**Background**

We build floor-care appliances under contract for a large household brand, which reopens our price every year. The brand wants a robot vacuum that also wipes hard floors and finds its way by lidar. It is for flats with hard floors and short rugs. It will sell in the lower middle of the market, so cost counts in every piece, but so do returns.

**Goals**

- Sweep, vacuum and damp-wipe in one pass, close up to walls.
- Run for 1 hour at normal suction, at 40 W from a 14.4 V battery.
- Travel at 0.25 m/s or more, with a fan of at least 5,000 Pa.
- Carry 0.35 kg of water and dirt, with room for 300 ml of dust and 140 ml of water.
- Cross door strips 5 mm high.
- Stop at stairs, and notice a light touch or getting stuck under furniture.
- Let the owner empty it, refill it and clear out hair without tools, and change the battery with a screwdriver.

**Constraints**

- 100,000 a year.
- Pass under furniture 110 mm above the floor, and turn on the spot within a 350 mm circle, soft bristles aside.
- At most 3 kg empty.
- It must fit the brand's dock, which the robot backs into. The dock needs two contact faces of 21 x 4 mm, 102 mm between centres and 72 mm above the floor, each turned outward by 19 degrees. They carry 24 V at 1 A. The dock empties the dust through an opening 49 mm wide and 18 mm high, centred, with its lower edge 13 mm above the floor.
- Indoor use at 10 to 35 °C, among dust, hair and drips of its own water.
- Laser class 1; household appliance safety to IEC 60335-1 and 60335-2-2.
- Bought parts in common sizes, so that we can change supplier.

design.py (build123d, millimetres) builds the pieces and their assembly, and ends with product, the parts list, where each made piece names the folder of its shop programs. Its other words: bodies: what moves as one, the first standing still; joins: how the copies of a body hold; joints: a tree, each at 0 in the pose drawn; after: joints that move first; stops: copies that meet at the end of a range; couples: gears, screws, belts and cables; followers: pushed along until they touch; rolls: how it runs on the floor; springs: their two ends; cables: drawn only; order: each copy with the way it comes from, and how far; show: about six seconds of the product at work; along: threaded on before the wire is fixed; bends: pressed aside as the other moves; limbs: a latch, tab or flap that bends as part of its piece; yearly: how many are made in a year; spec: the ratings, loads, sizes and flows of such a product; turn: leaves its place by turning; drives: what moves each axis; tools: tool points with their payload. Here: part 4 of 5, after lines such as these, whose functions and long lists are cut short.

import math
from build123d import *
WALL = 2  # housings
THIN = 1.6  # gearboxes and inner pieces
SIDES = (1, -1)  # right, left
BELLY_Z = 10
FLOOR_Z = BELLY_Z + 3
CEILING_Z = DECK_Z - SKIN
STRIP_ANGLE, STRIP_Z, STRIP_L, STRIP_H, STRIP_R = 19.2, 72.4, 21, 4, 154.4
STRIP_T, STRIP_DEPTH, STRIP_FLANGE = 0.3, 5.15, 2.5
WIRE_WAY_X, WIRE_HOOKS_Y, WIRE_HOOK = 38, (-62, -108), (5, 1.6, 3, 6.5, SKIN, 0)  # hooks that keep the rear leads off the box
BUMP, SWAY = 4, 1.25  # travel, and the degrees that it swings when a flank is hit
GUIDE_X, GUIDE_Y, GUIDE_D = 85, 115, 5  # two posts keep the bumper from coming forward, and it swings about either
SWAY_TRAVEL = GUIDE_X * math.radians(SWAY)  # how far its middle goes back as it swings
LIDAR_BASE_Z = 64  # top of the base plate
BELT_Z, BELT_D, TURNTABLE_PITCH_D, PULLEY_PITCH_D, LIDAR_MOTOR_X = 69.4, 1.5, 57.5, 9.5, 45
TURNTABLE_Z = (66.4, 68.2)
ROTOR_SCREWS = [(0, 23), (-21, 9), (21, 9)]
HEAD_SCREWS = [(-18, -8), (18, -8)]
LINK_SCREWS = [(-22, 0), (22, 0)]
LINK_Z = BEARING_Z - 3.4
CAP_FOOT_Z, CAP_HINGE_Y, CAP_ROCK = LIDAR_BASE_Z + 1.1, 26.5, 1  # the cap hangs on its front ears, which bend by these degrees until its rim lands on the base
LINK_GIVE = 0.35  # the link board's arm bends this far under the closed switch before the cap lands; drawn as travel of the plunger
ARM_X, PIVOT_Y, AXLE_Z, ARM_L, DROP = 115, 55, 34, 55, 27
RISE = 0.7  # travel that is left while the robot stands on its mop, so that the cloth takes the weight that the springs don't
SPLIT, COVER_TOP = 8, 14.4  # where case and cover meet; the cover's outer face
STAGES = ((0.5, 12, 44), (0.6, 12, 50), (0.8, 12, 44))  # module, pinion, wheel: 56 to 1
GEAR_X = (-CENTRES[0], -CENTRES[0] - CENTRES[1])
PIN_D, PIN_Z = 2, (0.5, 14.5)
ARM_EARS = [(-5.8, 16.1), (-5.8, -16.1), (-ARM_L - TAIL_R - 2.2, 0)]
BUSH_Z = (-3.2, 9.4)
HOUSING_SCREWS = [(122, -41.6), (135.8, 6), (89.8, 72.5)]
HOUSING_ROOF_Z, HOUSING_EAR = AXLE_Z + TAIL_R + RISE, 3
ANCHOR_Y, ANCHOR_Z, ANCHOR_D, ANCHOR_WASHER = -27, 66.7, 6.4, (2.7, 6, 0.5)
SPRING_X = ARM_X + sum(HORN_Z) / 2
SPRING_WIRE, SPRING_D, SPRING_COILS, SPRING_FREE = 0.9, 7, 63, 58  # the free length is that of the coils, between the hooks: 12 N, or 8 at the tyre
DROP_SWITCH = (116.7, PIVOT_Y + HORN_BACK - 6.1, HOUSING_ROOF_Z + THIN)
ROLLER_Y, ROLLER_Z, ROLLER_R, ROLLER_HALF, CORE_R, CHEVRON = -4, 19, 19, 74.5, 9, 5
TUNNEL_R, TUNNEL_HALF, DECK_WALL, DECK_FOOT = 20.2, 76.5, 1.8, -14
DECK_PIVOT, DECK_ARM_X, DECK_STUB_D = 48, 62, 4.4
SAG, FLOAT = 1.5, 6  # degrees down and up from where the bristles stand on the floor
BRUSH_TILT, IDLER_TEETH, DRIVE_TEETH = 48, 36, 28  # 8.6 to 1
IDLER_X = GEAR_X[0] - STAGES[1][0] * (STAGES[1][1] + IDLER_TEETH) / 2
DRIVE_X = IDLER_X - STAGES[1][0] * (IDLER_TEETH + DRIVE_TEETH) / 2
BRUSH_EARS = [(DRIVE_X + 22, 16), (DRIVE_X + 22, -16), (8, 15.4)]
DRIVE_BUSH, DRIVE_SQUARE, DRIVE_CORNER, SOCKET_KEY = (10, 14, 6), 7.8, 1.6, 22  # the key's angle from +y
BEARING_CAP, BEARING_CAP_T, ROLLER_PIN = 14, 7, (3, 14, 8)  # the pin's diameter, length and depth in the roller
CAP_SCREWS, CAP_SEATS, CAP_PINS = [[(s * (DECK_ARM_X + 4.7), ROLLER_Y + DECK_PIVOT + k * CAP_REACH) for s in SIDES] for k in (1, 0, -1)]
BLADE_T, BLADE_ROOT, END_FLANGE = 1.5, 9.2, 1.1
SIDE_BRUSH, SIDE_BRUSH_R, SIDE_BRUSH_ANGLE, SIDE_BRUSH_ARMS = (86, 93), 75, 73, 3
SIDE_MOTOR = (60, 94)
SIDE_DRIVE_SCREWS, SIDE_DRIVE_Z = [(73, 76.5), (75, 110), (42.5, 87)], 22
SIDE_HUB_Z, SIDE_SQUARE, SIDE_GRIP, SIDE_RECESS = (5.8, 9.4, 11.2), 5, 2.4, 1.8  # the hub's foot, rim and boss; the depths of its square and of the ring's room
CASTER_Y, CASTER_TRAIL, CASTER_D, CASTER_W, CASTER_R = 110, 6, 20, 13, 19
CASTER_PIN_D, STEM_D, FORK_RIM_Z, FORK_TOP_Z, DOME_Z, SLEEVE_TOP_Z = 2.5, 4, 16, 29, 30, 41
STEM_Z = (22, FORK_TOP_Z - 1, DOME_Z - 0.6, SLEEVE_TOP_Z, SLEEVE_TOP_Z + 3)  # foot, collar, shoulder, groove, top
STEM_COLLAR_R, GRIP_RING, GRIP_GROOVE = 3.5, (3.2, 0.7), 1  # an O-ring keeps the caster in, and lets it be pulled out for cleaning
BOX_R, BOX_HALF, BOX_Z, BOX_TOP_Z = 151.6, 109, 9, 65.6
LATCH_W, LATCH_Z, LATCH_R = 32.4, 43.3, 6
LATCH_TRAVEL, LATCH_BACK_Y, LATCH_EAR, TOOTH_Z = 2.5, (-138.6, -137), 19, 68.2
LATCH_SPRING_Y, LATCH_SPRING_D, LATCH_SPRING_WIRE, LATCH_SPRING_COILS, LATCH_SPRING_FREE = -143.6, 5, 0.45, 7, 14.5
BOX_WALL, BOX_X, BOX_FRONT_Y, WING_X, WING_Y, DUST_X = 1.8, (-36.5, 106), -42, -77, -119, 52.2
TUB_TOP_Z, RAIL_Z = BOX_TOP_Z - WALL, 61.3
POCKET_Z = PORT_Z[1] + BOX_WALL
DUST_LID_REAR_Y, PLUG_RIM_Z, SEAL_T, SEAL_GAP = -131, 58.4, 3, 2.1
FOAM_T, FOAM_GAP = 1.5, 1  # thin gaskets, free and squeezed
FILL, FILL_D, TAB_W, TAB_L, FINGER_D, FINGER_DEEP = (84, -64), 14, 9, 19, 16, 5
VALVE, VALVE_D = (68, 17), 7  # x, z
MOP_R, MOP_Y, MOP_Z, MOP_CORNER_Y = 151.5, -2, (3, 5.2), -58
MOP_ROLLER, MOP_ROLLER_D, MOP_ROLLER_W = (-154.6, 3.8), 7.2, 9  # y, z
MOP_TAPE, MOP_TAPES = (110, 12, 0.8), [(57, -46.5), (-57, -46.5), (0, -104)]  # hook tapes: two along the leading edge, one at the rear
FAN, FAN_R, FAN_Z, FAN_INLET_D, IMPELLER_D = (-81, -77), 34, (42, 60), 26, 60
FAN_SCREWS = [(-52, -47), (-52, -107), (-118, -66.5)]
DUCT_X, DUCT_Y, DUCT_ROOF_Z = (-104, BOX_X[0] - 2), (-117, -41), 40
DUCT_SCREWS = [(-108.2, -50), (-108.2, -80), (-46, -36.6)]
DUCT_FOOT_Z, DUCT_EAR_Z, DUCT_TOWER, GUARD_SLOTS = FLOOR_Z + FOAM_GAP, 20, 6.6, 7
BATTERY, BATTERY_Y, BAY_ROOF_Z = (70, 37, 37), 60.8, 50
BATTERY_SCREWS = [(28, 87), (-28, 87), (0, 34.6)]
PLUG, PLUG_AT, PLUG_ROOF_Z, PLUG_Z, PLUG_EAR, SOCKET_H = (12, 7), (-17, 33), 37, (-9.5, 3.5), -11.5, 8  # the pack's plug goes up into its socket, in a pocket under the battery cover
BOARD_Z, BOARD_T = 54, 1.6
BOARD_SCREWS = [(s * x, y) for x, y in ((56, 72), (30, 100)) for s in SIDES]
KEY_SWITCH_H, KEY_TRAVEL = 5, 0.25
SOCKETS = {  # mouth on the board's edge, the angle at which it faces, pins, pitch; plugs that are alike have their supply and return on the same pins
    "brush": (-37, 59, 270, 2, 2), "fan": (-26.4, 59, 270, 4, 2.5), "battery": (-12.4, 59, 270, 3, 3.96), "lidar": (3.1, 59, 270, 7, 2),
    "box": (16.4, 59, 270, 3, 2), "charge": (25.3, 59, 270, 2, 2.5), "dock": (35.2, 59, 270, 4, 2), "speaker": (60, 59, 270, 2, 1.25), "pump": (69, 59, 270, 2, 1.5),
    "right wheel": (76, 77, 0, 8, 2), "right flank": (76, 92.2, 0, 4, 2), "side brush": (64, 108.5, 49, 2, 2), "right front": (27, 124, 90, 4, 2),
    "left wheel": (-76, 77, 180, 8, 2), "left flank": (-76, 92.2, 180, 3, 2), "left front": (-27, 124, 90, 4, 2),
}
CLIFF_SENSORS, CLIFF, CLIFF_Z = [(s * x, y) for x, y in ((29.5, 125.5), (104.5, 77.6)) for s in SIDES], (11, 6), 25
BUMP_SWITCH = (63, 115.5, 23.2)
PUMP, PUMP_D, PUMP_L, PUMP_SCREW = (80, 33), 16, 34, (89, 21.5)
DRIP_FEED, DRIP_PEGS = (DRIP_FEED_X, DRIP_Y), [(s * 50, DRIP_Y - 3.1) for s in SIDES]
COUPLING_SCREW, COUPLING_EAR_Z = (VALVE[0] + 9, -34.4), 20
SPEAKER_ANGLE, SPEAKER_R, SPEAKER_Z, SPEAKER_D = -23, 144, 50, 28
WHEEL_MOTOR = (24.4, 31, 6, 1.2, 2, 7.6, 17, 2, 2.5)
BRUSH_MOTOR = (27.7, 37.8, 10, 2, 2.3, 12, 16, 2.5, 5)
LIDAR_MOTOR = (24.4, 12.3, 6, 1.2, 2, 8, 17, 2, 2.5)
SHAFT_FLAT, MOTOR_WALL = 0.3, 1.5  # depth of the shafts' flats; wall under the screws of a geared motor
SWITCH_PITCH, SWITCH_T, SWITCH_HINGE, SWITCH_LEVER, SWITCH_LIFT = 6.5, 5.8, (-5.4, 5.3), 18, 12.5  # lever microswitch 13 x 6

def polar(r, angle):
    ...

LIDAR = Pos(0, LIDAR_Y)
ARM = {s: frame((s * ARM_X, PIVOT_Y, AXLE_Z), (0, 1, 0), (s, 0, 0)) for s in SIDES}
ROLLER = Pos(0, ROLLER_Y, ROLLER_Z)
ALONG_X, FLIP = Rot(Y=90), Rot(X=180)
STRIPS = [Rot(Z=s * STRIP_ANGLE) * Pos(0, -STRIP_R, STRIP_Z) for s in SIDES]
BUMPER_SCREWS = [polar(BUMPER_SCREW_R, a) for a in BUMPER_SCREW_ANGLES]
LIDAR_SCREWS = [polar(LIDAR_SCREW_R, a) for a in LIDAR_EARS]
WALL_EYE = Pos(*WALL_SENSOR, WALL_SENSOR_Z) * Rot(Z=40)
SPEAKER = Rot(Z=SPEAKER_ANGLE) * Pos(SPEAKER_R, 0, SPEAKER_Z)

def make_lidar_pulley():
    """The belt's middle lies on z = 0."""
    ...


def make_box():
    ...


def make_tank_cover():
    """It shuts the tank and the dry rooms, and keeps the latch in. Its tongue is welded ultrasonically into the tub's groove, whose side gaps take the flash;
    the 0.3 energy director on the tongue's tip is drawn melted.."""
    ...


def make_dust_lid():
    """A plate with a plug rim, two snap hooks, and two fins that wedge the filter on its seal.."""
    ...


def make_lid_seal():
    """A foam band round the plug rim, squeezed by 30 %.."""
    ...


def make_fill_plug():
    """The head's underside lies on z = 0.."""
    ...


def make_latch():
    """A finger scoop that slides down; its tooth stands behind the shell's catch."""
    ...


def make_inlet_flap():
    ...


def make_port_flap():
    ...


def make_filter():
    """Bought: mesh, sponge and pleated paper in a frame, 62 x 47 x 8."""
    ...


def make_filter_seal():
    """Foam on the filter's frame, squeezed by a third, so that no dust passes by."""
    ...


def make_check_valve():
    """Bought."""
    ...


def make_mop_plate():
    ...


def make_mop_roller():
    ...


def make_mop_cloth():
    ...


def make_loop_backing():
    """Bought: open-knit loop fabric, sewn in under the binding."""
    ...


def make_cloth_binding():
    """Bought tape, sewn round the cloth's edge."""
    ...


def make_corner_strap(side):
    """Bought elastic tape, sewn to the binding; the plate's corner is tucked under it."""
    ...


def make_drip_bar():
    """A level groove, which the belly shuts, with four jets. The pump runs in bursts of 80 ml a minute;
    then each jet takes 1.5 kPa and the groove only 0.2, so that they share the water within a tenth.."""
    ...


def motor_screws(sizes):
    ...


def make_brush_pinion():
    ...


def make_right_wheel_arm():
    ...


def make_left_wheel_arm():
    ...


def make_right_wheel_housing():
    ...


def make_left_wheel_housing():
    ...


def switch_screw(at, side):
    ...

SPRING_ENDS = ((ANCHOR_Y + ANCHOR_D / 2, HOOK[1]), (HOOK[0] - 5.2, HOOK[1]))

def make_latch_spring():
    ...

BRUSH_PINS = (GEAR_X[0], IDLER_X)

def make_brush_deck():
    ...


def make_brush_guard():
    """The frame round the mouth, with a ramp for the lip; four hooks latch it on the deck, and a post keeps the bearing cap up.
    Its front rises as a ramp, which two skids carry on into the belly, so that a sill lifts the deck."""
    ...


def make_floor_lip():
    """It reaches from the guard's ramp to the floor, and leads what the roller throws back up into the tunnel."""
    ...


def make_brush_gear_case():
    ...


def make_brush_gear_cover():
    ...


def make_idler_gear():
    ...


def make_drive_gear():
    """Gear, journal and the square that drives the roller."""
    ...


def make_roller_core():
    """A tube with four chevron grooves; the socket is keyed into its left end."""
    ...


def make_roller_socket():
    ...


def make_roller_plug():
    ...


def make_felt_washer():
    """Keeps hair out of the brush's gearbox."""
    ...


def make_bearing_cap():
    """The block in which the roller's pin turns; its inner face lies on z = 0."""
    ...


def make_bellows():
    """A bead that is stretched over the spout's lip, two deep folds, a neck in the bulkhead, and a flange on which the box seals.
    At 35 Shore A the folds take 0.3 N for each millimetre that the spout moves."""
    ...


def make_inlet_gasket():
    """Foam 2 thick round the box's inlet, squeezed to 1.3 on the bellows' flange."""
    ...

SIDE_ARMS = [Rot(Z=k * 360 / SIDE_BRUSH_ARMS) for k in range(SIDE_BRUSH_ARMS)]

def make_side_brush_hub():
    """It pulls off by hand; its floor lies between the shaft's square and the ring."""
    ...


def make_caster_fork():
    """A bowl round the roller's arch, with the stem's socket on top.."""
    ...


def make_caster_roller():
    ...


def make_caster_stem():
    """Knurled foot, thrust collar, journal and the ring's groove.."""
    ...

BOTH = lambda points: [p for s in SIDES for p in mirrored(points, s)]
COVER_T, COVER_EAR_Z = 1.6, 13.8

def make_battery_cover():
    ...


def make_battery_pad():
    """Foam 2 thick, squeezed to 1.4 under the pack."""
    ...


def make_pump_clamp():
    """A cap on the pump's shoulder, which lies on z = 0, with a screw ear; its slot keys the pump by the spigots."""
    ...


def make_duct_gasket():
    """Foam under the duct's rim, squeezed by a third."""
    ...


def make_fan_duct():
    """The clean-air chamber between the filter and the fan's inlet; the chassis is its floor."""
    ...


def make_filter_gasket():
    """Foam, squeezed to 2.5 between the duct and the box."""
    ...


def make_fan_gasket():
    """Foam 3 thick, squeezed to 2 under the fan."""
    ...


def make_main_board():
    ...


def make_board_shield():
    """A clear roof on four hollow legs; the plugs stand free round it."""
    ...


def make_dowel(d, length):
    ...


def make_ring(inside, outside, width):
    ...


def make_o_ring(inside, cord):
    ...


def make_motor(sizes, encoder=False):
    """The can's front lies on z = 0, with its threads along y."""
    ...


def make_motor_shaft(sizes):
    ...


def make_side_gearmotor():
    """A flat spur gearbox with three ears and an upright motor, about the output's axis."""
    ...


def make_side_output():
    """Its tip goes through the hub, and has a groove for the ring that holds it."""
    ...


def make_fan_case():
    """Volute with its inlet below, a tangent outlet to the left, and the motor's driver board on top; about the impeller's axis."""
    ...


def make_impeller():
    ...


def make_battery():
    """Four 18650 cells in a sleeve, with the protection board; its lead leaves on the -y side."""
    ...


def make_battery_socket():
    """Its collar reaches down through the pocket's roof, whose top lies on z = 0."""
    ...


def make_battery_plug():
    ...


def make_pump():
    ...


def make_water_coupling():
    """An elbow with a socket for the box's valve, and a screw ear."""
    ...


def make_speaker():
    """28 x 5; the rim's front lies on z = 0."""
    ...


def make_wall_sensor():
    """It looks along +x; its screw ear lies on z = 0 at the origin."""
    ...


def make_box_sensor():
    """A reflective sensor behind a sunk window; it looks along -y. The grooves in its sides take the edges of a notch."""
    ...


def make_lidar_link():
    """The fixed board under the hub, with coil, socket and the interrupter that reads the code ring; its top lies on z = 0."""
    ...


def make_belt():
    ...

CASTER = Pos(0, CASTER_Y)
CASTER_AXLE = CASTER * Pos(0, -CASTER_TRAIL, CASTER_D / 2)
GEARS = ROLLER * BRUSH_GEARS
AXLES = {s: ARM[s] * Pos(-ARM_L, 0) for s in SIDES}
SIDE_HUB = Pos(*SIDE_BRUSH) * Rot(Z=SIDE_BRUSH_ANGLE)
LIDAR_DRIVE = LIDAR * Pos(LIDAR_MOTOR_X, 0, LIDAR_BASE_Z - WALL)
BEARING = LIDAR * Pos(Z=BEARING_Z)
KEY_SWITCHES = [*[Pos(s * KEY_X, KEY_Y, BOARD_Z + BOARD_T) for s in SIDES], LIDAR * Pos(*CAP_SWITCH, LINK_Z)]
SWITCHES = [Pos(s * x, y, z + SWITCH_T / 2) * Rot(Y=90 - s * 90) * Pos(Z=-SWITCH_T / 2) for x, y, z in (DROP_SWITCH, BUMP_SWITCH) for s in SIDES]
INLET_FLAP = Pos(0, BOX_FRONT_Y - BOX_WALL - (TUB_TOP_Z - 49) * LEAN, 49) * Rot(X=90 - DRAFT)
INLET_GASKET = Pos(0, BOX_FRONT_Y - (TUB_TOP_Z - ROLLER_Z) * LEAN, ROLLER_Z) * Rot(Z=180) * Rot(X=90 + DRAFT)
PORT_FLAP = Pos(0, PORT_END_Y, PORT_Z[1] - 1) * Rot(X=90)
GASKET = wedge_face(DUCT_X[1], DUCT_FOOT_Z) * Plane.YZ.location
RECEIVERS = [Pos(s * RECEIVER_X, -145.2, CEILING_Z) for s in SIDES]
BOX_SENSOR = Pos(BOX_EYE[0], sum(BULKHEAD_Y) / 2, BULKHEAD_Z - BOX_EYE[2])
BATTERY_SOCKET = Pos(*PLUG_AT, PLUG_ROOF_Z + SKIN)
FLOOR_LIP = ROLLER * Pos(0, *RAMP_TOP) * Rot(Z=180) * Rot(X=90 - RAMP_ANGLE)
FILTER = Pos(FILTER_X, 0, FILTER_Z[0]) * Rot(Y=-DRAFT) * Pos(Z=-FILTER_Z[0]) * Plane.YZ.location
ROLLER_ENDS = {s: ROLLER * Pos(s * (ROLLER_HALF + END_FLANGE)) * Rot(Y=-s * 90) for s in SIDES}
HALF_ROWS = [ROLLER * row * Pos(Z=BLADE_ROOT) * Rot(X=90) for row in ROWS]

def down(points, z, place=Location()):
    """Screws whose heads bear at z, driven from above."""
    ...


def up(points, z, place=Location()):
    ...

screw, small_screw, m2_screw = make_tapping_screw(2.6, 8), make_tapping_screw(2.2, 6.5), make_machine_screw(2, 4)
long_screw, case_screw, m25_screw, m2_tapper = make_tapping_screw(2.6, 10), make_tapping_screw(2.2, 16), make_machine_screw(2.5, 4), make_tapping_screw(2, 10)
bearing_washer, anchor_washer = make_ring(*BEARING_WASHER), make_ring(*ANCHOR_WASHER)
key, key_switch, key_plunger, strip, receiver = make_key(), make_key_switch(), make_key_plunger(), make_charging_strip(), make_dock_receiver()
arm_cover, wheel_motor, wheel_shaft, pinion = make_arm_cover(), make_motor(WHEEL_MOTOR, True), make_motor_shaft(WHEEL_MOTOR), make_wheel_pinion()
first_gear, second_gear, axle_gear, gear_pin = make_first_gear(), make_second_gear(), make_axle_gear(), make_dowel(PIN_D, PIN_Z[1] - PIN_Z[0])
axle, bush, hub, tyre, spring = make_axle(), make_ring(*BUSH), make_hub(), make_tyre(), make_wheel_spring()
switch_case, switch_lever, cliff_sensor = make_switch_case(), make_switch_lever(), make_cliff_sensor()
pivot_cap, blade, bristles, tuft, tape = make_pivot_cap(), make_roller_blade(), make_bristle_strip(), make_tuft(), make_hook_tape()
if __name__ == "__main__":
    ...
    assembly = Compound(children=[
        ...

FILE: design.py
        *[place * small_screw for place in up(HEAD_SCREWS + ROTOR_SCREWS, TURNTABLE_Z[0], LIDAR)],  # Rotor screw
        LIDAR * Pos(Z=LINK_Z) * make_lidar_link(),  # Lidar link board-1
        *[place * small_screw for place in up(LINK_SCREWS, LINK_Z - 1, LIDAR)],  # Link screw
        LIDAR_DRIVE * make_motor(LIDAR_MOTOR),  # Lidar motor-1
        LIDAR_DRIVE * make_motor_shaft(LIDAR_MOTOR),  # Lidar motor shaft-1
        LIDAR * Pos(LIDAR_MOTOR_X, 0, BELT_Z) * make_lidar_pulley(),  # Lidar pulley-1
        LIDAR * Pos(Z=BELT_Z) * make_belt(),  # Lidar belt-1
        *[place * m2_screw for place in down(motor_screws(LIDAR_MOTOR), WALL, LIDAR_DRIVE)],  # Lidar motor screw
        *[place * long_screw for place in up(LIDAR_SCREWS, LIDAR_BASE_Z - WALL, LIDAR)],  # Lidar screw
        ARM[1] * make_right_wheel_arm(),  # Right wheel arm-1
        ARM[-1] * make_left_wheel_arm(),  # Left wheel arm-1
        *[ARM[s] * arm_cover for s in SIDES],  # Arm cover
        *[place * small_screw for s in SIDES for place in down(ARM_EARS, SPLIT + THIN, ARM[s])],  # Arm screw
        *[ARM[s] * wheel_motor for s in SIDES],  # Wheel motor
        *[ARM[s] * wheel_shaft for s in SIDES],  # Wheel motor shaft
        *[place * m2_screw for s in SIDES for place in down(motor_screws(WHEEL_MOTOR), MOTOR_WALL, ARM[s])],  # Wheel motor screw
        *[ARM[s] * pinion for s in SIDES],  # Wheel pinion
        *[place * Pos(GEAR_X[0]) * first_gear for place in (*ARM.values(), GEARS)],  # First gear
        *[ARM[s] * Pos(GEAR_X[1]) * second_gear for s in SIDES],  # Second gear
        *[place * Pos(x, 0, PIN_Z[0]) * gear_pin for place, pins in ((ARM[1], GEAR_X), (ARM[-1], GEAR_X), (GEARS, BRUSH_PINS)) for x in pins],  # Gear pin
        *[AXLES[s] * axle_gear for s in SIDES],  # Axle gear
        *[AXLES[s] * axle for s in SIDES],  # Axle
        *[AXLES[s] * Pos(Z=z) * bush for s in SIDES for z in BUSH_Z],  # Axle bush
        *[AXLES[s] * hub for s in SIDES],  # Hub
        *[AXLES[s] * tyre for s in SIDES],  # Tyre
        Location() * make_right_wheel_housing(),  # Right wheel housing-1
        Location() * make_left_wheel_housing(),  # Left wheel housing-1
        *[place * long_screw for place in down(BOTH(HOUSING_SCREWS), AXLE_Z + HOUSING_EAR)],  # Housing screw
        *[place * anchor_washer for place in down(BOTH([(SPRING_X, ANCHOR_Y)]), ANCHOR_Z + SPRING_WIRE)],  # Anchor washer
        *[place * screw for place in down(BOTH([(SPRING_X, ANCHOR_Y)]), ANCHOR_Z + SPRING_WIRE + ANCHOR_WASHER[2])],  # Anchor screw
        *[Pos(s * SPRING_X, *SPRING_ENDS[0]) * Rot(X=-90) * spring for s in SIDES],  # Wheel spring
        *[place * switch_case for place in SWITCHES],  # Switch case
        *[place * switch_lever for place in SWITCHES],  # Switch lever
        *[Pos(*switch_screw(at, s), at[2] + SWITCH_T) * m2_tapper for at in (DROP_SWITCH, BUMP_SWITCH) for s in SIDES],  # Switch screw
        ROLLER * make_brush_deck(),  # Brush deck-1
        ROLLER * make_brush_guard(),  # Brush guard-1
        FLOOR_LIP * make_floor_lip(),  # Floor lip-1
        ROLLER * make_bellows(),  # Bellows-1
        *[place * pivot_cap for place in down(CAP_SEATS, ROLLER_Z)],  # Pivot cap
        *[place * small_screw for place in down(CAP_SCREWS, ROLLER_Z + WALL)],  # Pivot screw
        GEARS * make_brush_gear_case(),  # Brush gear case-1
        GEARS * make_brush_gear_cover(),  # Brush gear cover-1
        *[place * case_screw for place in down(BRUSH_EARS[:2], SPLIT + THIN, GEARS)],  # Gear case screw
        GEARS * Pos(*BRUSH_EARS[2], SPLIT + THIN) * small_screw,  # Gear cover screw-1
        GEARS * make_motor(BRUSH_MOTOR),  # Brush motor-1
        GEARS * make_motor_shaft(BRUSH_MOTOR),  # Brush motor shaft-1
        *[place * m25_screw for place in down(motor_screws(BRUSH_MOTOR), MOTOR_WALL, GEARS)],  # Brush motor screw
        GEARS * make_brush_pinion(),  # Brush pinion-1
        GEARS * Pos(IDLER_X) * make_idler_gear(),  # Idler gear-1
        GEARS * Pos(DRIVE_X) * make_drive_gear(),  # Drive gear-1
        GEARS * Pos(DRIVE_X, 0, 1) * make_ring(*DRIVE_BUSH),  # Drive bush-1
        ROLLER * Pos(-TUNNEL_HALF) * ALONG_X * make_felt_washer(),  # Felt washer-1
        ROLLER * make_roller_core(),  # Roller core-1
        GEARS * Pos(DRIVE_X, 0, ROLLER_HALF + END_FLANGE - TUNNEL_HALF - DECK_WALL) * FLIP * make_roller_socket(),  # Roller socket-1
        ROLLER_ENDS[1] * make_roller_plug(),  # Roller plug-1
        ROLLER_ENDS[1] * Pos(Z=ROLLER_PIN[2] - ROLLER_PIN[1]) * make_dowel(*ROLLER_PIN[:2]),  # Roller pin-1
        ROLLER * Pos(TUNNEL_HALF - 0.6) * ALONG_X * make_bearing_cap(),  # Bearing cap-1
        *[HALF_ROWS[k] * blade for k in (0, 1, 4, 5)],  # Roller blade
        *[HALF_ROWS[k] * bristles for k in (2, 3, 6, 7)],  # Bristle strip
        Pos(*SIDE_BRUSH) * make_side_gearmotor(),  # Side gearmotor-1
        SIDE_HUB * make_side_output(),  # Side output shaft-1
        *[place * screw for place in down(SIDE_DRIVE_SCREWS, SIDE_DRIVE_Z + WALL)],  # Gearmotor screw
        SIDE_HUB * make_side_brush_hub(),  # Side brush hub-1
        *[SIDE_HUB * arm * tuft for arm in SIDE_ARMS],  # Bristle tuft
        SIDE_HUB * Pos(Z=SIDE_HUB_Z[0] + SIDE_RECESS - GRIP_RING[1] / 2 - 0.05) * make_o_ring(*GRIP_RING),  # Side brush ring-1
        CASTER * make_caster_fork(),  # Caster fork-1
        CASTER * make_caster_stem(),  # Caster stem-1
        CASTER * Pos(Z=STEM_Z[3] + GRIP_GROOVE / 2) * make_o_ring(*GRIP_RING),  # Caster ring-1
        CASTER_AXLE * ALONG_X * make_caster_roller(),  # Caster roller-1
        CASTER_AXLE * Pos(-9) * ALONG_X * make_dowel(CASTER_PIN_D, 18),  # Caster pin-1
        Location() * make_box(),  # Box-1
        Location() * make_tank_cover(),  # Tank cover-1
        Location() * make_dust_lid(),  # Dust lid-1
        Pos(Z=PLUG_RIM_Z + 0.3) * make_lid_seal(),  # Lid seal-1
        Pos(*FILL, BOX_TOP_Z - 1.6) * make_fill_plug(),  # Fill plug-1
        Location() * make_latch(),  # Latch-1
        Pos(0, LATCH_SPRING_Y, POCKET_Z) * make_latch_spring(),  # Latch spring-1
        INLET_FLAP * make_inlet_flap(),  # Inlet flap-1
        INLET_GASKET * make_inlet_gasket(),  # Inlet gasket-1
        PORT_FLAP * make_port_flap(),  # Port flap-1
        FILTER * make_filter(),  # Filter-1
        FILTER * Pos(Z=-FOAM_T) * make_filter_seal(),  # Filter seal-1
        Pos(VALVE[0], BOX_FRONT_Y - 0.45, VALVE[1]) * Rot(X=-90) * make_check_valve(),  # Check valve-1
        Location() * make_mop_plate(),  # Mop plate-1
        Pos(0, *MOP_ROLLER) * ALONG_X * make_mop_roller(),  # Mop roller-1
        Pos(-7, *MOP_ROLLER) * ALONG_X * make_dowel(PIN_D, 14),  # Mop pin-1
        Location() * make_mop_cloth(),  # Mop cloth-1
        Location() * make_cloth_binding(),  # Cloth binding-1
        Location() * make_corner_strap(1),  # Right corner strap-1
        Location() * make_corner_strap(-1),  # Left corner strap-1
        Location() * make_loop_backing(),  # Loop backing-1
        *[place * tape for place in down(MOP_TAPES, MOP_Z[0])],  # Hook tape
        Location() * make_fan_duct(),  # Fan duct-1
        Pos(Z=FLOOR_Z) * make_duct_gasket(),  # Duct gasket-1
        *[place * screw for place in down(DUCT_SCREWS, DUCT_EAR_Z + WALL)],  # Duct screw
        GASKET * make_filter_gasket(),  # Filter gasket-1
        Pos(*FAN, DUCT_ROOF_Z) * make_fan_gasket(),  # Fan gasket-1
        Pos(*FAN) * make_fan_case(),  # Fan case-1
        Pos(*FAN) * make_impeller(),  # Fan impeller-1
        *[place * screw for place in down(FAN_SCREWS, FAN_Z[0] + WALL)],  # Fan screw
        Pos(*PUMP, FLOOR_Z) * make_pump(),  # Water pump-1
        Pos(*PUMP, FLOOR_Z + PUMP_L) * make_pump_clamp(),  # Pump clamp-1
        Pos(*PUMP_SCREW, FLOOR_Z + PUMP_L + THIN) * screw,  # Pump screw-1
        Location() * make_water_coupling(),  # Water coupling-1
        Pos(*COUPLING_SCREW, COUPLING_EAR_Z + WALL) * screw,  # Coupling screw-1
        Location() * make_drip_bar(),  # Drip bar-1
        Pos(0, BATTERY_Y, BAY_ROOF_Z - BATTERY[2] / 2) * make_battery(),  # Battery-1
        Location() * make_battery_cover(),  # Battery cover-1
        Pos(0, BATTERY_Y, BELLY_Z + COVER_T) * make_battery_pad(),  # Battery pad-1
        BATTERY_SOCKET * make_battery_socket(),  # Battery socket-1
        BATTERY_SOCKET * make_battery_plug(),  # Battery plug-1
        BATTERY_SOCKET * Pos(PLUG_EAR, 0, WALL) * screw,  # Contacts screw-1
        *[place * screw for place in up(BATTERY_SCREWS, COVER_EAR_Z - 1.5)],  # Battery screw
        Pos(Z=BOARD_Z) * make_main_board(),  # Main board-1
        *[place * key_switch for place in KEY_SWITCHES],  # Key switch
        *[place * key_plunger for place in KEY_SWITCHES],  # Key plunger
        Location() * make_board_shield(),  # Board shield-1
        *[place * screw for place in down(BOARD_SCREWS, BOARD_Z + BOARD_T + 1.2)],  # Board screw
        *[Pos(x, y, CLIFF_Z) * cliff_sensor for x, y in CLIFF_SENSORS],  # Cliff sensor
        WALL_EYE * make_wall_sensor(),  # Wall sensor-1
        WALL_EYE * Pos(Z=THIN) * small_screw,  # Sensor screw-1
        BOX_SENSOR * make_box_sensor(),  # Box sensor-1
        SPEAKER * ALONG_X * make_speaker(),  # Speaker-1
    ])


# ---------------------------------------------------------------- product

X, Y, Z, MINUS_X, MINUS_Y, MINUS_Z = [1, 0, 0], [0, 1, 0], [0, 0, 1], [-1, 0, 0], [0, -1, 0], [0, 0, -1]
BLACK, MATT, WHITE = "#141519 plastic", "#2c2e33 plastic", "#eceae4 plastic"
HAND = {1: "right", -1: "left"}
NUMBER = {1: 1, -1: 2}


def made(name, material, finish, **more):
    return {name: {"folder": name.lower().replace(" ", "_"), "material": material, "finish": finish, **more}}


def unit(name, bought, material, finish, grams, **more):
    return {name: {"bought": bought, "material": material, "finish": finish, "grams": grams, **more}}


def tapped(sizes, pitch):
    return [{"male": False, "d": sizes[7], "pitch": pitch, "from": [x, y, 0], "to": [x, y, -3]} for x, y in motor_screws(sizes)]


def copies(name, first, last=None):
    """copies("Pin", 3) are Pin-1 to Pin-3; copies("Pin", 4, 6) are Pin-4 to Pin-6."""
    return [f"{name}-{k}" for k in (range(first, last + 1) if last else range(1, first + 1))]


def point(place, *at):
    return [round(v, 3) for v in (place * Pos(*at)).position] if at else [round(v, 3) for v in place.position]


def hinge(name, on, moves, at, axis, **more):
    return {"name": name, "type": "hinge", "on": on, "moves": moves, "at": at, "axis": axis, **more}


def slide(name, on, moves, at, axis, travel, **more):
    return {"name": name, "type": "slide", "on": on, "moves": moves, "at": at, "axis": axis, "range": [0, travel], **more}


def mesh(follows, drive, ratio, *between):
    return {"follows": follows, "drive": drive, "ratio": ratio, "between": list(between)}


def put(what, way=None, travel=30, **more):
    return {"put": [what] if isinstance(what, str) else what, **({"from": way, "travel": travel} if way else {}), **more}


def group(name, *steps):
    return {"group": name, "steps": list(steps)}


def wheel_module(s):
    """Bodies, joints, gear pairs, joins and order of one wheel arm."""
    hand, n, out, inboard = HAND[s], NUMBER[s], [s, 0, 0], [-s, 0, 0]
    arm, housing = f"{hand.title()} wheel arm-1", f"{hand.title()} wheel housing-1"
    cover, motor, shaft, pinion, first, second, gear, axle, hub, tyre = [f"{name}-{n}" for name in (
        "Arm cover", "Wheel motor", "Wheel motor shaft", "Wheel pinion", "First gear", "Second gear", "Axle gear", "Axle", "Hub", "Tyre")]
    pins, bushes, face_screws = [copies(name, 2 * n - 1, 2 * n) for name in ("Gear pin", "Axle bush", "Wheel motor screw")]
    screws, ratios = copies("Arm screw", 3 * n - 2, 3 * n), [-b / a for _, a, b in STAGES]
    up_stop = round(-math.degrees(RISE / ARM_L), 2)
    names = [f"{hand} {name}" for name in ("arm", "wheel", "second gear", "first gear", "wheel rotor")]
    return {
        "bodies": dict(zip(names, ([arm, cover, motor, *pins, *bushes, *face_screws, *screws], [axle, gear, hub, tyre], [second], [first], [shaft, pinion]))),
        "joints": [hinge(names[0], "frame", names[0], point(ARM[s]), X, range=[up_stop, DROP], lifted=True),
                   *[hinge(name, names[0], name, point(ARM[s], x, 0, 0), MINUS_X) for name, x in zip(names[1:], (-ARM_L, GEAR_X[1], GEAR_X[0], 0))]],
        "stops": [{"joint": names[0], "at": at, "between": [arm, housing]} for at in (up_stop, DROP)],
        "couples": [mesh(names[2], names[1], ratios[2], second, gear), mesh(names[3], names[2], ratios[1], first, second), mesh(names[4], names[3], ratios[0], pinion, first)],
        "drives": [{"joint": names[1], "by": [motor, shaft], "rated": 0.17, "peak": 0.8, "speed": 510}],  # 4 and 20 mN m x 56 x 0.75
        "springs": [{"copy": f"Wheel spring-{n}", "from": ["frame", [s * SPRING_X, *SPRING_ENDS[0]]], "to": [names[0], [s * SPRING_X, *SPRING_ENDS[1]]]}],
        "joins": [*[[pin, half, "press"] for pin in pins for half in (arm, cover)], [bushes[0], arm, "press"], [bushes[1], cover, "press"], [pinion, shaft, "press"],
                  [gear, axle, "press"], [hub, axle, "press"], [tyre, hub, "overmould"]],
        "order": [group(f"{hand} axle", put(axle), put(gear, out)), group(f"{hand} cover", put(cover), put(bushes[1], inboard)), group(f"{hand} tyre", put(hub), put(tyre, in_place="poured")),  # it is moulded on
                  group(f"{hand} module", put(arm), put(bushes[0], out), put(pins, out), put([motor, shaft], inboard, 45), put(face_screws, out), put(pinion, out), put(first, out),
                        put(f"@{hand} axle", out), put(second, out), put(f"@{hand} cover", out), put(screws, out), put(f"@{hand} tyre", inboard, 50)),
                  put(f"@{hand} module", Z, 80), put(housing, Z, 60), put(copies("Housing screw", 3 * n - 2, 3 * n), Z), put([f"Switch case-{n}", f"Switch lever-{n}"], Z),
                  put(f"Switch screw-{n}", Z), put(f"Wheel spring-{n}", Z), put(f"Anchor washer-{n}", Z), put(f"Anchor screw-{n}", Z)],
    }


RIGHT, LEFT = wheel_module(1), wheel_module(-1)
WHEELS = {key: {**RIGHT[key], **LEFT[key]} if key == "bodies" else RIGHT[key] + LEFT[key] for key in RIGHT}
WHEEL_MOTOR_NAME = "brushed DC motor 370, 12 V 6000 rpm, 20 mN m stall, D-cut shaft, with magnetic encoder"
BRUSH_MOTOR_NAME = "brushed DC motor RS-385, 12 V 10 W, 9500 rpm, 50 mN m stall, D-cut shaft"
LIDAR_MOTOR_NAME = "brushed DC motor RF-300, 6 V 0.4 W, 5000 rpm, D-cut shaft"
SIDE_MOTOR_NAME = "side brush gear motor 12 V 160 rpm, spur gearbox 40:1, square output with a grooved tip"
FAN_NAME = "brushless DC motor with blower, 14.4 V 30 W, 30000 rpm, 6000 Pa, with driver"
SWITCH_NAME = "lever microswitch 12.8 x 5.8, 30 V 1 A"
KEY_SWITCH_NAME = "tactile switch 6 x 6 x 5, surface mount, 1.6 N"
PLUG_NAME = "battery connector, latching plug and panel socket, 3 ways at 3.96, 10 A"
TAPE_NAME = "hook-and-loop fastener: self-adhesive hook tape 12 x 110, and knitted loop fabric"
SWITCH_JOINTS = ["right drop switch", "left drop switch", "right bump switch", "left bump switch"]
BLADES, BRISTLES, TUFTS = copies("Roller blade", 4), copies("Bristle strip", 4), copies("Bristle tuft", SIDE_BRUSH_ARMS)
STRAPS, TAPES = ["Right corner strap-1", "Left corner strap-1"], copies("Hook tape", len(MOP_TAPES))
WIRE, RED_WIRE, BLACK_WIRE, TUBE = "#e0b020 plastic", "#c0281e plastic", "black plastic", "clear"
FED_CORES, SWITCH_CORES = (RED_WIRE, BLACK_WIRE, WIRE, WIRE, WIRE), (BLACK_WIRE, WIRE)  # feed, return and signals; a switch has no feed
SENSOR_CORE_D = 0.7  # AWG 30; two are crimped into one contact where sensors share a feed or return


def cable(d, finish, start, leaves, points, end, arrives, body="frame"):
    """It runs smoothly through the points, and ends on the body named."""
    route = [Vector(p) for p in (start, *points, end)]
    ways = [Vector(leaves), *[(b - a).normalized() + (c - b).normalized() for a, b, c in zip(route, route[1:], route[2:])], Vector(arrives)]
    through = [["frame", [round(v, 2) for v in p], [round(v, 3) for v in way.normalized()]] for p, way in zip(route, ways)]
    through[-1][0] = body
    return {"d": d, "finish": finish, "through": through}


def socket_mouth(socket):
    """Its x axis points out of the socket, its y axis along the pins."""
    x, y, angle = SOCKETS[socket][:3]
    return Pos(x, y, BOARD_Z + BOARD_T + 2.4) * Rot(Z=angle), (*polar(1, angle), 0)


def centred(count):
    return [k - (count - 1) / 2 for k in range(count)]


def pin_offset(socket, *pins):
    """Where the middle of the pins with these numbers lies along the socket."""
    count, pitch = SOCKETS[socket][3:]
    return (sum(pins) / len(pins) - (count + 1) / 2) * pitch


def lead(socket, d, points, end, arrives, body="frame", finish=BLACK_WIRE, pin=0):
    """A single core or a sleeved harness from a socket of the main board; pin is its offset along the socket."""
    mouth, out = socket_mouth(socket)
    return [cable(d, finish, point(mouth, 0, pin, 0), out, points, end, arrives, body)]


def cores(socket, d, points, ends, arrives, body="frame", finishes=FED_CORES, pins=(1, 2)):
    """A core from each of the socket's pins with these numbers, side by side to as many terminals."""
    mouth, out = socket_mouth(socket)
    offsets = [pin_offset(socket, pin) for pin in pins]
    [middle] = lead(socket, d, points, (Vector(ends[0]) + Vector(ends[-1])) / 2, arrives, pin=pin_offset(socket, *pins))
    sideways = [Vector(Z).cross(Vector(out))]
    for _, _, way in middle["through"][1:]:
        sideways.append((sideways[-1] - Vector(way) * sideways[-1].dot(Vector(way))).normalized())
    ends = sorted(ends, key=lambda end: sideways[-1].dot(Vector(end)))
    return [cable(d, finish, point(mouth, 0, offset, 0), out, [Vector(p) + side * k * 1.1 * d for p, side in zip(points, sideways[1:])], end, arrives, body)
            for k, offset, finish, end in zip(centred(len(pins)), offsets, finishes, ends)]


def terminals(place, at, apart, count=2):
    return [point(place, *(Vector(at) + Vector(apart) * k)) for k in centred(count)]


def flank_cables(s):
    hand, side = HAND[s], lambda *points: [(s * x, y, z) for x, y, z in points]
    (front_x, front_y), (flank_x, flank_y) = CLIFF_SENSORS[::2]
    lugs = lambda place: [point(place, -5.4, -3.2, SWITCH_T / 2), point(place, -0.3, -4.7, SWITCH_T / 2 + 1.3)]
    plug = lambda x, y: terminals(Pos(s * x, y, CLIFF_Z), (0, 0, 4.6), (2, 0, 0), 3)
    return [
        *lead(f"{hand} wheel", 3, side((89, 83, 51), (87, 82, 37)), point(ARM[s], 10.6, 0, -WHEEL_MOTOR[1] - 5.5), MINUS_Y, f"{hand} arm", pin=-s),
        *cores(f"{hand} wheel", 1, side((94, 76, 60), (102, 51, 60)), lugs(SWITCHES[NUMBER[s] - 1]), (s, 0, 0), finishes=SWITCH_CORES, pins=(7, 8)),
        *cores(f"{hand} flank", SENSOR_CORE_D, side((92, 87, 55), (102, 79, 44)), plug(flank_x, flank_y), MINUS_Z, pins=(1, 2, 3)),
        *cores(f"{hand} front", SENSOR_CORE_D, side((28, 131.5, 52), (29.5, 128, 41)), plug(front_x, front_y), MINUS_Z, pins=(1, 2, 3)),
        *cores(f"{hand} front", SENSOR_CORE_D, side((23, 130, 51), (25, 120, 44), (38, 110, 37), (48, 110.5, 27.5)), lugs(SWITCHES[NUMBER[s] + 1]), (s, 0, 0), finishes=SWITCH_CORES, pins=(2, 4)),
    ]

def rear_cables(s):
    """Charging strip and dock receiver: past the lidar's motor, then through the hooks over the box."""
    past = lambda k: [(36 + k, 41 + k / 2, 56), (61 + k, 30 + k, 57), (64 + k, -4, 62)]
    over = lambda k: [(52 + k, -32, 68 + k / 2)] if s > 0 else [(44, -26 - k, 69.5), (0, -28 - k, 70), (k - 32, -38 - k, 71)]
    hooked = lambda by: [(s * (WIRE_WAY_X + by), y + dy, CEILING_Z - 1.5) for y, dys in zip(WIRE_HOOKS_Y, ((6, -3), (3, -4))) for dy in dys]
    strip, k = STRIPS[NUMBER[s] - 1], 4.4 + 1.4 * s
    return [
        *lead("charge", 1.3, [*past(s), *over(s), *hooked(1.5)], point(strip, 0, STRIP_T, 0), (*polar(1, s * STRIP_ANGLE - 90), 0),
              finish=RED_WIRE if s > 0 else BLACK_WIRE, pin=s),
        *cores("dock", SENSOR_CORE_D, [*past(k), *over(k), *hooked(-1.2)], terminals(RECEIVERS[NUMBER[s] - 1], (0, 5.5, -3.5), (2.5, 0, 0), 3), MINUS_Y, pins=(1, 2, 4 if s > 0 else 3)),
    ]


def battery_core(d, finish, pin):
    """From the pack to its plug, and from the socket to the board; the thick ones are AWG 18, one to each 10 A contact."""
    x = PLUG_AT[0] + pin
    return [cable(d, finish, (x, BATTERY_Y - BATTERY[1] / 2, 22.5), MINUS_Y, [], point(BATTERY_SOCKET, pin, 0, PLUG_Z[0]), Z),
            *lead("battery", d, [(x + 1, 41, 56.3)], point(BATTERY_SOCKET, pin, 0, SOCKET_H), MINUS_Z, finish=finish, pin=pin)]


CABLES = [
    *[c for d, finish, k in ((1.8, RED_WIRE, -1), (1, WIRE, 0), (1.8, BLACK_WIRE, 1)) for c in battery_core(d, finish, k * SOCKETS["battery"][4])],  # plus, thermistor, minus
    *lead("fan", 3, [(-26.5, 42, 53.5), (-29, 17, 48), (-39, -5, 49.5), (-46, -21, 57), (-54, -36, 65), (-74, -48, 69)], (FAN[0], FAN[1] + 13.5, FAN_Z[1] + 9.4), MINUS_Y),
    *cores("brush", 1.6, [(-29, 43, 56)], terminals(GEARS, (0, 0, -BRUSH_MOTOR[1] - BRUSH_MOTOR[8]), (BRUSH_MOTOR[0] * 2 / 3, 0, 0)), (-1, -1, 0), "deck"),
    # the lidar's leads hang in loops, so that the shell can be tipped up on its rear edge to unplug them
    *cores("lidar", SENSOR_CORE_D, [(4, 42, 55.5), (12, 34, 45), (16, 32, 32), (8, 32, 25.5), (1, 33, 32), (0, 36.5, 44.5)], terminals(LIDAR, (0, 11, LINK_Z - 2.5), (1.5, 0, 0), 5), MINUS_Y, pins=(1, 2, 3, 4, 7)),
    *cores("lidar", 1, [(14, 43, 55.5), (24, 34, 46), (26, 32, 27), (34, 32, 18), (42, 32, 27), (44, 34, 42)], terminals(LIDAR_DRIVE, (0, 1.3, -LIDAR_MOTOR[1] - 1.4), (LIDAR_MOTOR[0] * 2 / 3, 0, 0)), MINUS_Y, pins=(5, 6)),
    *cores("box", SENSOR_CORE_D, [(21, 40, 55), (28.5, 17, 53), (39, -16, 52)], terminals(BOX_SENSOR, (0, 4.2, 2.2), (2, 0, 0), 3), MINUS_Y, pins=(1, 2, 3)),
    *cores("speaker", 1, [(68, 42, 61), (88, 10, 58), (91.7, -27, 62), (101, -36, 64), (115, -41, 58.5)], terminals(SPEAKER, (-5, 0, 0), (0, 6, 0)), (*polar(1, SPEAKER_ANGLE), 0)),
    *cores("pump", 1, [(67, 45, 51), (63, 35, 39)], terminals(Pos(*PUMP), (0.2 - PUMP_D / 2, 0, 30), (0, 3, 0)), X),
    *cores("right flank", SENSOR_CORE_D, [(85, 93, 53), (86, 87, 43)], terminals(WALL_EYE, (-5, 9.6, 3.5), (0, 2, 0), 3), (*polar(1, 40), 0), pins=(1, 2, 4)),
    *cores("side brush", 1.2, [(69.5, 114.5, 51)], terminals(Pos(*SIDE_MOTOR) * Rot(Z=65), (13.4, 0, SIDE_DRIVE_Z + 22), (0, 4, 0)), (*polar(-1, 65), 0)),
    *[c for s in SIDES for c in flank_cables(s) + rear_cables(s)],
    # water: coupling to pump, pump to the drip bar's spigot
    cable(3.6, TUBE, (VALVE[0], -35.4, COUPLING_EAR_Z + 8), Z, [(69, -28, 46), (72, -6, 58), (75, 19, 68)], (PUMP[0] - 4, PUMP[1], FLOOR_Z + PUMP_L + 6), MINUS_Z),
    cable(3.6, TUBE, (PUMP[0] + 4, PUMP[1], FLOOR_Z + PUMP_L + 6), Z, [(83, 19, 68), (77, -10, 62), (60, -30, 47)], (*DRIP_FEED, FLOOR_Z + 6), MINUS_Z),
]

product = {
    "name": "Robot vacuum and mop with lidar",
    "yearly": 100000,
    "pieces": {
        **made("Chassis", "PC-ABS V0", BLACK), **made("Upper shell", "PC-ABS V0", BLACK), **made("Lid", "ABS", MATT), **made("Centre panel", "ABS", MATT), **made("Key", "ABS", MATT),
        **made("Rear window", "PC", "#0b0c12 plastic"), **made("Charging strip", "brass C260", "nickel"),
        **made("Bumper", "PC", BLACK),  # black, but clear to infrared
        **made("Rubbing strip", "rubber NBR", "#26272b rubber"), **made("Bumper retainer", "ABS", BLACK),
        **made("Bumper leaf", "stainless spring steel 301", "stainless steel", flexible=True),
        **made("Turret cap", "PC", BLACK), **made("Cap disc", "PC", "#45464b plastic"), **made("Lidar base", "PC-ABS", BLACK), **made("Turntable", "PC-ABS", BLACK),
        **made("Rotor cover", "ABS", "#f2401e plastic"), **made("Lidar pulley", "acetal (POM)", WHITE),
        **made("Right wheel arm", "PC-ABS", BLACK), **made("Left wheel arm", "PC-ABS", BLACK), **made("Arm cover", "PC-ABS", BLACK),
        **made("Wheel pinion", "PA6", WHITE), **made("First gear", "acetal (POM)", WHITE), **made("Second gear", "PA6", WHITE), **made("Axle gear", "acetal (POM)", WHITE),
        **made("Axle", "stainless steel 304", "stainless steel"), **made("Hub", "ABS", BLACK), **made("Tyre", "TPE", "#303033 rubber"),
        **made("Right wheel housing", "ABS", BLACK), **made("Left wheel housing", "ABS", BLACK), **made("Wheel spring", "spring steel", "steel"),
        **made("Brush deck", "ABS", BLACK), **made("Brush guard", "ABS", BLACK), **made("Floor lip", "rubber NBR", "black rubber"),
        **made("Bellows", "silicone", "grey rubber"), **made("Pivot cap", "acetal (POM)", BLACK),
        **made("Brush gear case", "PC-ABS", BLACK), **made("Brush gear cover", "PC-ABS", BLACK), **made("Brush pinion", "PA6", WHITE), **made("Idler gear", "PA6", WHITE),
        **made("Drive gear", "acetal (POM)", WHITE), **made("Roller core", "ABS", "#f2601e plastic"), **made("Roller socket", "ABS", BLACK), **made("Roller plug", "ABS", BLACK),
        **made("Felt washer", "felt", "grey felt"), **made("Bearing cap", "acetal (POM)", BLACK), **made("Roller blade", "rubber NBR", "#f2601e rubber"), **made("Side brush hub", "ABS", BLACK),
        **made("Caster fork", "acetal (POM)", BLACK), **made("Caster stem", "stainless steel 304", "stainless steel"), **made("Caster roller", "PA6", BLACK),
        **made("Box", "ABS", "#1b1d25 plastic"), **made("Tank cover", "ABS", "#1b1d25 plastic"), **made("Dust lid", "ABS", "#1b1d25 plastic"),
        **made("Lid seal", "foam", "dark grey foam"), **made("Filter seal", "foam", "dark grey foam"), **made("Inlet gasket", "foam", "dark grey foam"),
        **made("Fill plug", "silicone", "grey rubber"), **made("Latch", "acetal (POM)", "#dde4ea plastic"),
        **made("Latch spring", "stainless steel 304", "stainless steel"), **made("Inlet flap", "rubber NBR", "black rubber"), **made("Port flap", "rubber NBR", "black rubber"),
        **made("Mop plate", "ABS", BLACK), **made("Mop roller", "acetal (POM)", BLACK), **made("Mop cloth", "fabric", "white fabric"), **made("Drip bar", "ABS", BLACK),
        **made("Fan duct", "ABS", BLACK), **made("Filter gasket", "foam", "dark grey foam"), **made("Fan gasket", "foam", "dark grey foam"), **made("Duct gasket", "foam", "dark grey foam"),
        **made("Pump clamp", "ABS", BLACK), **made("Battery pad", "foam", "dark grey foam"), **made("Battery cover", "PC-ABS V0", BLACK), **made("Main board", "FR4", "green"), **made("Board shield", "PP", "clear"),
        **{name: {"bought": "TAPPING 2.6x8"} for name in ("Shell screw", "Anchor screw", "Gearmotor screw", "Duct screw", "Fan screw", "Coupling screw", "Pump screw", "Battery screw", "Contacts screw", "Board screw")},
        **{name: {"bought": "TAPPING 2.2x6.5"} for name in ("Lid screw", "Bumper screw", "Leaf screw", "Rotor screw", "Bearing screw", "Link screw", "Arm screw", "Pivot screw", "Gear cover screw", "Sensor screw")},
        "Lidar screw": {"bought": "TAPPING 2.6x10"}, "Housing screw": {"bought": "TAPPING 2.6x10"}, "Gear case screw": {"bought": "TAPPING 2.2x16"}, "Switch screw": {"bought": "TAPPING 2x10"},
        "Wheel motor screw": {"bought": "ISO7045 M2x4"}, "Lidar motor screw": {"bought": "ISO7045 M2x4"}, "Brush motor screw": {"bought": "ISO7045 M2.5x4"},  # with a locking patch
        "Gear pin": {"bought": "ISO2338 2x14"}, "Anchor washer": {"bought": "ISO7089 M2.5"},
        "Caster ring": {"bought": "ORING 3.2x0.7"}, "Side brush ring": {"bought": "ORING 3.2x0.7"}, "Lidar bearing outer ring": {"bought": "BEARING 6804"}, "Lidar bearing inner ring": {"bought": "BEARING 6804"},
        **unit("Mop pin", "pin 2 x 14, knurled at one end", "stainless steel 304", "stainless steel", 0.35),
        **unit("Caster pin", "pin 2.5 x 18, knurled at one end", "stainless steel 304", "stainless steel", 0.7),
        **unit("Roller pin", "pin 3 x 14, knurled at one end", "stainless steel 304", "stainless steel", 0.8),
        **unit("Bearing washer", "large or penny washer ISO7093 M3, 9 x 0.8, zinc steel", "mild steel", "zinc steel", 0.35),
        **unit("Battery socket", PLUG_NAME, "pa6", WHITE, 2), **unit("Battery plug", PLUG_NAME, "pa6", WHITE, 1.5),
        **unit("Axle bush", "sintered bronze bush 5 x 9 x 5", "bronze", "bronze", 1.5), **unit("Drive bush", "sintered bronze bush 10 x 14 x 6", "bronze", "bronze", 3),
        **unit("Wheel motor", WHEEL_MOTOR_NAME, "steel", "zinc steel", 56, threads=tapped(WHEEL_MOTOR, 0.4)), **unit("Wheel motor shaft", WHEEL_MOTOR_NAME, "steel", "steel", 0.25),
        **unit("Brush motor", BRUSH_MOTOR_NAME, "steel", "zinc steel", 75, threads=tapped(BRUSH_MOTOR, 0.45)), **unit("Brush motor shaft", BRUSH_MOTOR_NAME, "steel", "steel", 0.5),
        **unit("Lidar motor", LIDAR_MOTOR_NAME, "steel", "zinc steel", 21, threads=tapped(LIDAR_MOTOR, 0.4)), **unit("Lidar motor shaft", LIDAR_MOTOR_NAME, "steel", "steel", 0.3),
        **unit("Side gearmotor", SIDE_MOTOR_NAME, "plastic", "grey plastic", 55), **unit("Side output shaft", SIDE_MOTOR_NAME, "acetal (POM)", WHITE, 1),
        **unit("Fan case", FAN_NAME, "plastic", BLACK, 85), **unit("Fan impeller", FAN_NAME, "plastic", "grey plastic", 25),
        **unit("Switch case", SWITCH_NAME, "pbt", BLACK, 0.5), **unit("Switch lever", SWITCH_NAME, "stainless steel 301", "stainless steel", 0.1),
        **unit("Key switch", KEY_SWITCH_NAME, "pa6", BLACK, 0.25), **unit("Key plunger", KEY_SWITCH_NAME, "pom", "grey plastic", 0.03),
        **unit("Ranging head", "laser triangulation ranging module, 785 nm class 1, with power coil and optical link", "plastic", BLACK, 22),
        **unit("Lidar link board", "lidar link module 5 V 1.5 W, with power coil, photodiode, slotted interrupter and a land for a switch", "FR4", "green", 6),
        **unit("Lidar belt", "round drive belt 1.5 mm, endless, 200 long", "polyurethane", "black rubber", 0.4, flexible=True),
        **unit("Battery", "lithium-ion battery pack 14.4 V 3200 mAh, four 18650 cells, with protection board and thermistor", "lithium cell", "blue plastic", 200),
        **unit("Water pump", "miniature diaphragm water pump 5 V 1 W", "plastic", WHITE, 16), **unit("Water coupling", "hose elbow with sealed socket, 2 mm bore", "plastic", WHITE, 2),
        **unit("Check valve", "push-open check valve, 2 mm bore", "ABS", WHITE, 1),
        **unit("Filter", "pleated HEPA filter cartridge with mesh and sponge", "paper", "white", 10),
        **unit("Speaker", "mylar loudspeaker 28 mm, 8 ohm 0.5 W", "steel", "zinc steel", 5.5),
        **unit("Cliff sensor", "infrared cliff sensor 3.3 V, snap-in", "PC", BLACK, 2), **unit("Wall sensor", "infrared wall sensor 3.3 V", "PC", BLACK, 2),
        **unit("Dock receiver", "infrared receiver 38 kHz 3.3 V", "plastic", BLACK, 1), **unit("Box sensor", "reflective infrared sensor 3.3 V", "plastic", BLACK, 1),
        **unit("Bristle strip", "nylon strip brush", "nylon", BLACK, 1.2, flexible=True), **unit("Bristle tuft", "nylon bristle tuft in a ferrule", "nylon", "#d8d2c8 plastic", 0.4, flexible=True),
        **unit("Cloth binding", "polyester binding tape", "fabric", "white fabric", 4),
        **unit("Right corner strap", "elastic tape 15 wide", "fabric", "white fabric", 0.3), **unit("Left corner strap", "elastic tape 15 wide", "fabric", "white fabric", 0.3),
        **unit("Hook tape", TAPE_NAME, "fabric", "black fabric", 0.5), **unit("Loop backing", TAPE_NAME, "fabric", "white fabric", 3.5),
    },
    "bodies": {
        "frame": ["Chassis-1"],
        **WHEELS["bodies"],
        "bumper": ["Bumper-1", "Rubbing strip-1", "Bumper retainer-1", *copies("Bumper screw", len(BUMPER_SCREWS))],
        "lidar": ["Turntable-1", "Rotor cover-1", "Ranging head-1", "Lidar bearing inner ring-1", *copies("Rotor screw", 5)],
        "lidar rotor": ["Lidar motor shaft-1", "Lidar pulley-1"],
        "deck": ["Brush deck-1", "Brush guard-1", "Floor lip-1", "Brush gear case-1", "Brush gear cover-1", "Brush motor-1", "Drive bush-1", "Felt washer-1", "Bearing cap-1", "Gear cover screw-1",
                 *copies("Gear case screw", 2), *copies("Brush motor screw", 2), *copies("Gear pin", 5, 6)],
        "main brush": ["Roller core-1", "Roller socket-1", "Roller plug-1", "Roller pin-1", "Drive gear-1", *BLADES, *BRISTLES],
        "idler": ["Idler gear-1"], "brush first gear": ["First gear-3"], "brush rotor": ["Brush motor shaft-1", "Brush pinion-1"],
        "side brush": ["Side output shaft-1", "Side brush hub-1", "Side brush ring-1", *TUFTS],
        "fan": ["Fan impeller-1"],
        "caster": ["Caster fork-1", "Caster stem-1", "Caster ring-1", "Caster pin-1"], "caster roller": ["Caster roller-1"],
        "box": ["Box-1", "Tank cover-1", "Dust lid-1", "Lid seal-1", "Fill plug-1", "Latch spring-1", "Inlet flap-1", "Inlet gasket-1", "Port flap-1", "Filter-1", "Filter seal-1", "Check valve-1",
                "Mop plate-1", "Mop pin-1", "Mop cloth-1", "Cloth binding-1", "Loop backing-1", *TAPES, *STRAPS],
        "latch": ["Latch-1"], "mop roller": ["Mop roller-1"],
        "home key": ["Key-1", "Key plunger-1"], "power key": ["Key-2", "Key plunger-2"], "cap": ["Turret cap-1", "Cap disc-1"], "cap switch": ["Key plunger-3"],
        **{name: [lever] for name, lever in zip(SWITCH_JOINTS, copies("Switch lever", 4))},
    },
    "joins": [
        *WHEELS["joins"],
        ["Rear window-1", "Upper shell-1", "glue"], *[[c, "Upper shell-1", "glue"] for c in copies("Dock receiver", 2)],
        ["Rubbing strip-1", "Bumper-1", "glue"], ["Cap disc-1", "Turret cap-1", "glue"],
        ["Lidar bearing outer ring-1", "Lidar base-1", "press"], ["Lidar bearing inner ring-1", "Turntable-1", "snap"], ["Lidar pulley-1", "Lidar motor shaft-1", "press"],
        *[[pin, half, "press"] for pin in copies("Gear pin", 5, 6) for half in ("Brush gear case-1", "Brush gear cover-1")],
        ["Drive bush-1", "Brush gear case-1", "press"], ["Brush pinion-1", "Brush motor shaft-1", "press"],
        ["Felt washer-1", "Brush deck-1", "glue"], ["Brush guard-1", "Brush deck-1", "snap"], ["Floor lip-1", "Brush guard-1", "glue"],
        ["Roller socket-1", "Roller core-1", "glue"], ["Roller plug-1", "Roller core-1", "glue"], ["Roller pin-1", "Roller plug-1", "press"],
        *[[c, "Roller core-1", "glue"] for c in BLADES + BRISTLES], *[[c, "Side brush hub-1", "glue"] for c in TUFTS], ["Side brush ring-1", "Side output shaft-1", "snap"], ["Side brush hub-1", "Side brush ring-1", "snap"],
        ["Caster stem-1", "Caster fork-1", "press"], ["Caster pin-1", "Caster fork-1", "press"],
        ["Tank cover-1", "Box-1", "weld"], ["Lid seal-1", "Dust lid-1", "glue"], ["Filter seal-1", "Filter-1", "glue"], ["Dust lid-1", "Box-1", "snap"], ["Fill plug-1", "Tank cover-1", "press"],
        ["Inlet flap-1", "Box-1", "glue"], ["Inlet gasket-1", "Box-1", "glue"], ["Port flap-1", "Box-1", "glue"], ["Check valve-1", "Box-1", "glue"],
        ["Mop plate-1", "Box-1", "snap"], ["Mop pin-1", "Mop plate-1", "press"], *[[c, "Mop plate-1", "glue"] for c in TAPES], ["Loop backing-1", "Mop cloth-1", "sew"],
        ["Cloth binding-1", "Mop cloth-1", "sew"], *[[c, "Cloth binding-1", "sew"] for c in STRAPS],
        ["Filter gasket-1", "Fan duct-1", "glue"], ["Fan gasket-1", "Fan duct-1", "glue"], ["Duct gasket-1", "Chassis-1", "glue"], ["Battery pad-1", "Battery cover-1", "glue"],
        ["Bellows-1", "Chassis-1", "press"], ["Drip bar-1", "Chassis-1", "glue"], *[[c, "Chassis-1", "snap"] for c in copies("Cliff sensor", 4)],
        ["Speaker-1", "Chassis-1", "glue"], ["Box sensor-1", "Chassis-1", "glue"],
        *[[c, "Main board-1", "solder"] for c in copies("Key switch", 2)], ["Key switch-3", "Lidar link board-1", "solder"], *[[f"Key-{n}", f"Key plunger-{n}", "rests"] for n in (1, 2)],
    ],
    "joints": [
        *WHEELS["joints"],
        {"name": "bumper", "type": "turn-slide", "on": "frame", "moves": "bumper", "at": [0, GUIDE_Y, AXLE_Z], "axis": MINUS_Y, "about": Z,
         "range": {"slide": [0, BUMP], "turn": [-SWAY, SWAY]}, "after": {"bumper.slide": round(SWAY_TRAVEL, 2)}},  # the swing ends on the shell's wall too
        hinge("lidar", "frame", "lidar", point(BEARING), Z), hinge("lidar rotor", "frame", "lidar rotor", point(LIDAR_DRIVE), Z),
        hinge("cap", "frame", "cap", point(LIDAR, 0, CAP_HINGE_Y, CAP_FOOT_Z + WALL / 2), X, range=[0, CAP_ROCK], flexes="Turret cap-1"),  # its front ears bend
        hinge("deck", "frame", "deck", point(ROLLER, 0, DECK_PIVOT, 0), MINUS_X, range=[-SAG, FLOAT], holds_by="load", lifted=True),  # its weight presses the bristles on the floor; it sags only when they hang free
        hinge("main brush", "deck", "main brush", point(ROLLER), MINUS_X),
        *[hinge(name, "deck", name, point(GEARS, x, 0, 0), MINUS_X) for name, x in (("idler", IDLER_X), ("brush first gear", GEAR_X[0]), ("brush rotor", 0))],
        hinge("side brush", "frame", "side brush", [*SIDE_BRUSH, BELLY_Z], Z),
        hinge("fan", "frame", "fan", [*FAN, FAN_Z[1]], Z),
        hinge("caster", "frame", "caster", [0, CASTER_Y, DOME_Z], Z), hinge("caster roller", "caster", "caster roller", point(CASTER_AXLE), MINUS_X),
        slide("box", "frame", "box", [0, -BOX_R, RAIL_Z], MINUS_Y, 120, comes_out=True, after={"latch": LATCH_TRAVEL}, holds_by=["Latch-1", "Upper shell-1"]),
        slide("latch", "box", "latch", [0, LATCH_BACK_Y[0], LATCH_Z], MINUS_Z, LATCH_TRAVEL),
        hinge("mop roller", "box", "mop roller", [0, *MOP_ROLLER], MINUS_X),
        *[slide(name, "frame", name, point(place, 0, 0, KEY_SWITCH_H), MINUS_Z, KEY_TRAVEL + give)
          for name, place, give in zip(("home key", "power key", "cap switch"), KEY_SWITCHES, (0, 0, LINK_GIVE))],
        *[hinge(name, "frame", name, point(place, *SWITCH_HINGE, SWITCH_T / 2), [0, 0, -s], range=[0, 10.5]) for name, place, s in zip(SWITCH_JOINTS, SWITCHES, SIDES * 2)],
    ],
    "stops": [
        *WHEELS["stops"],
        {"joint": "bumper.slide", "at": 0, "between": ["Bumper retainer-1", "Chassis-1"]}, {"joint": "bumper.slide", "at": BUMP, "between": ["Bumper-1", "Upper shell-1"]},
        {"joint": "deck", "at": -SAG, "between": ["Brush deck-1", "Chassis-1"]}, {"joint": "deck", "at": FLOAT, "between": ["Brush deck-1", "Upper shell-1"]},
        {"joint": "cap", "at": CAP_ROCK, "between": ["Turret cap-1", "Lidar base-1"]},
        {"joint": "box", "at": 0, "between": ["Box-1", "Chassis-1"]},
        {"joint": "latch", "at": 0, "between": ["Latch-1", "Tank cover-1"]}, {"joint": "latch", "at": LATCH_TRAVEL, "between": ["Latch-1", "Box-1"]},
    ],
    "couples": [
        *WHEELS["couples"],
        {"follows": "lidar rotor", "drive": "lidar", "between": ["Lidar pulley-1", "Turntable-1"], "belt": "Lidar belt-1"},
        mesh("idler", "main brush", -DRIVE_TEETH / IDLER_TEETH, "Idler gear-1", "Drive gear-1"),
        mesh("brush first gear", "idler", -IDLER_TEETH / STAGES[1][1], "First gear-3", "Idler gear-1"),
        mesh("brush rotor", "brush first gear", -STAGES[0][2] / STAGES[0][1], "Brush pinion-1", "First gear-3"),
    ],
    "drives": [
        *WHEELS["drives"],
        {"joint": "main brush", "by": ["Brush motor-1", "Brush motor shaft-1"], "rated": 0.055, "peak": 0.15, "speed": 6000},  # 8 mN m, and 22 at the 2 A limit, x 8.6 x 0.8; at 12.7 V
        {"joint": "side brush", "by": ["Side gearmotor-1", "Side output shaft-1"], "rated": 0.03, "peak": 0.12, "speed": 960},
        {"joint": "lidar", "by": ["Lidar motor-1", "Lidar motor shaft-1"], "rated": 0.003, "peak": 0.014, "speed": 1980},  # 0.6 and 2.7 mN m x 6 x 0.9
        {"joint": "fan", "by": ["Fan case-1", "Fan impeller-1"], "rated": 0.007, "peak": 0.012, "speed": 180000},
    ],
    "followers": [*[{"joint": name, "between": [lever, by], "toward": -1}
                    for name, lever, by in zip(SWITCH_JOINTS, copies("Switch lever", 4), ("Right wheel arm-1", "Left wheel arm-1", "Bumper-1", "Bumper-1"))],
                  {"joint": "cap switch", "between": ["Key plunger-3", "Turret cap-1"], "toward": -1}],
    "springs": [*WHEELS["springs"], {"copy": "Latch spring-1", "from": ["box", [0, LATCH_SPRING_Y, POCKET_Z]], "to": ["latch", [0, LATCH_SPRING_Y, LATCH_Z]]}],
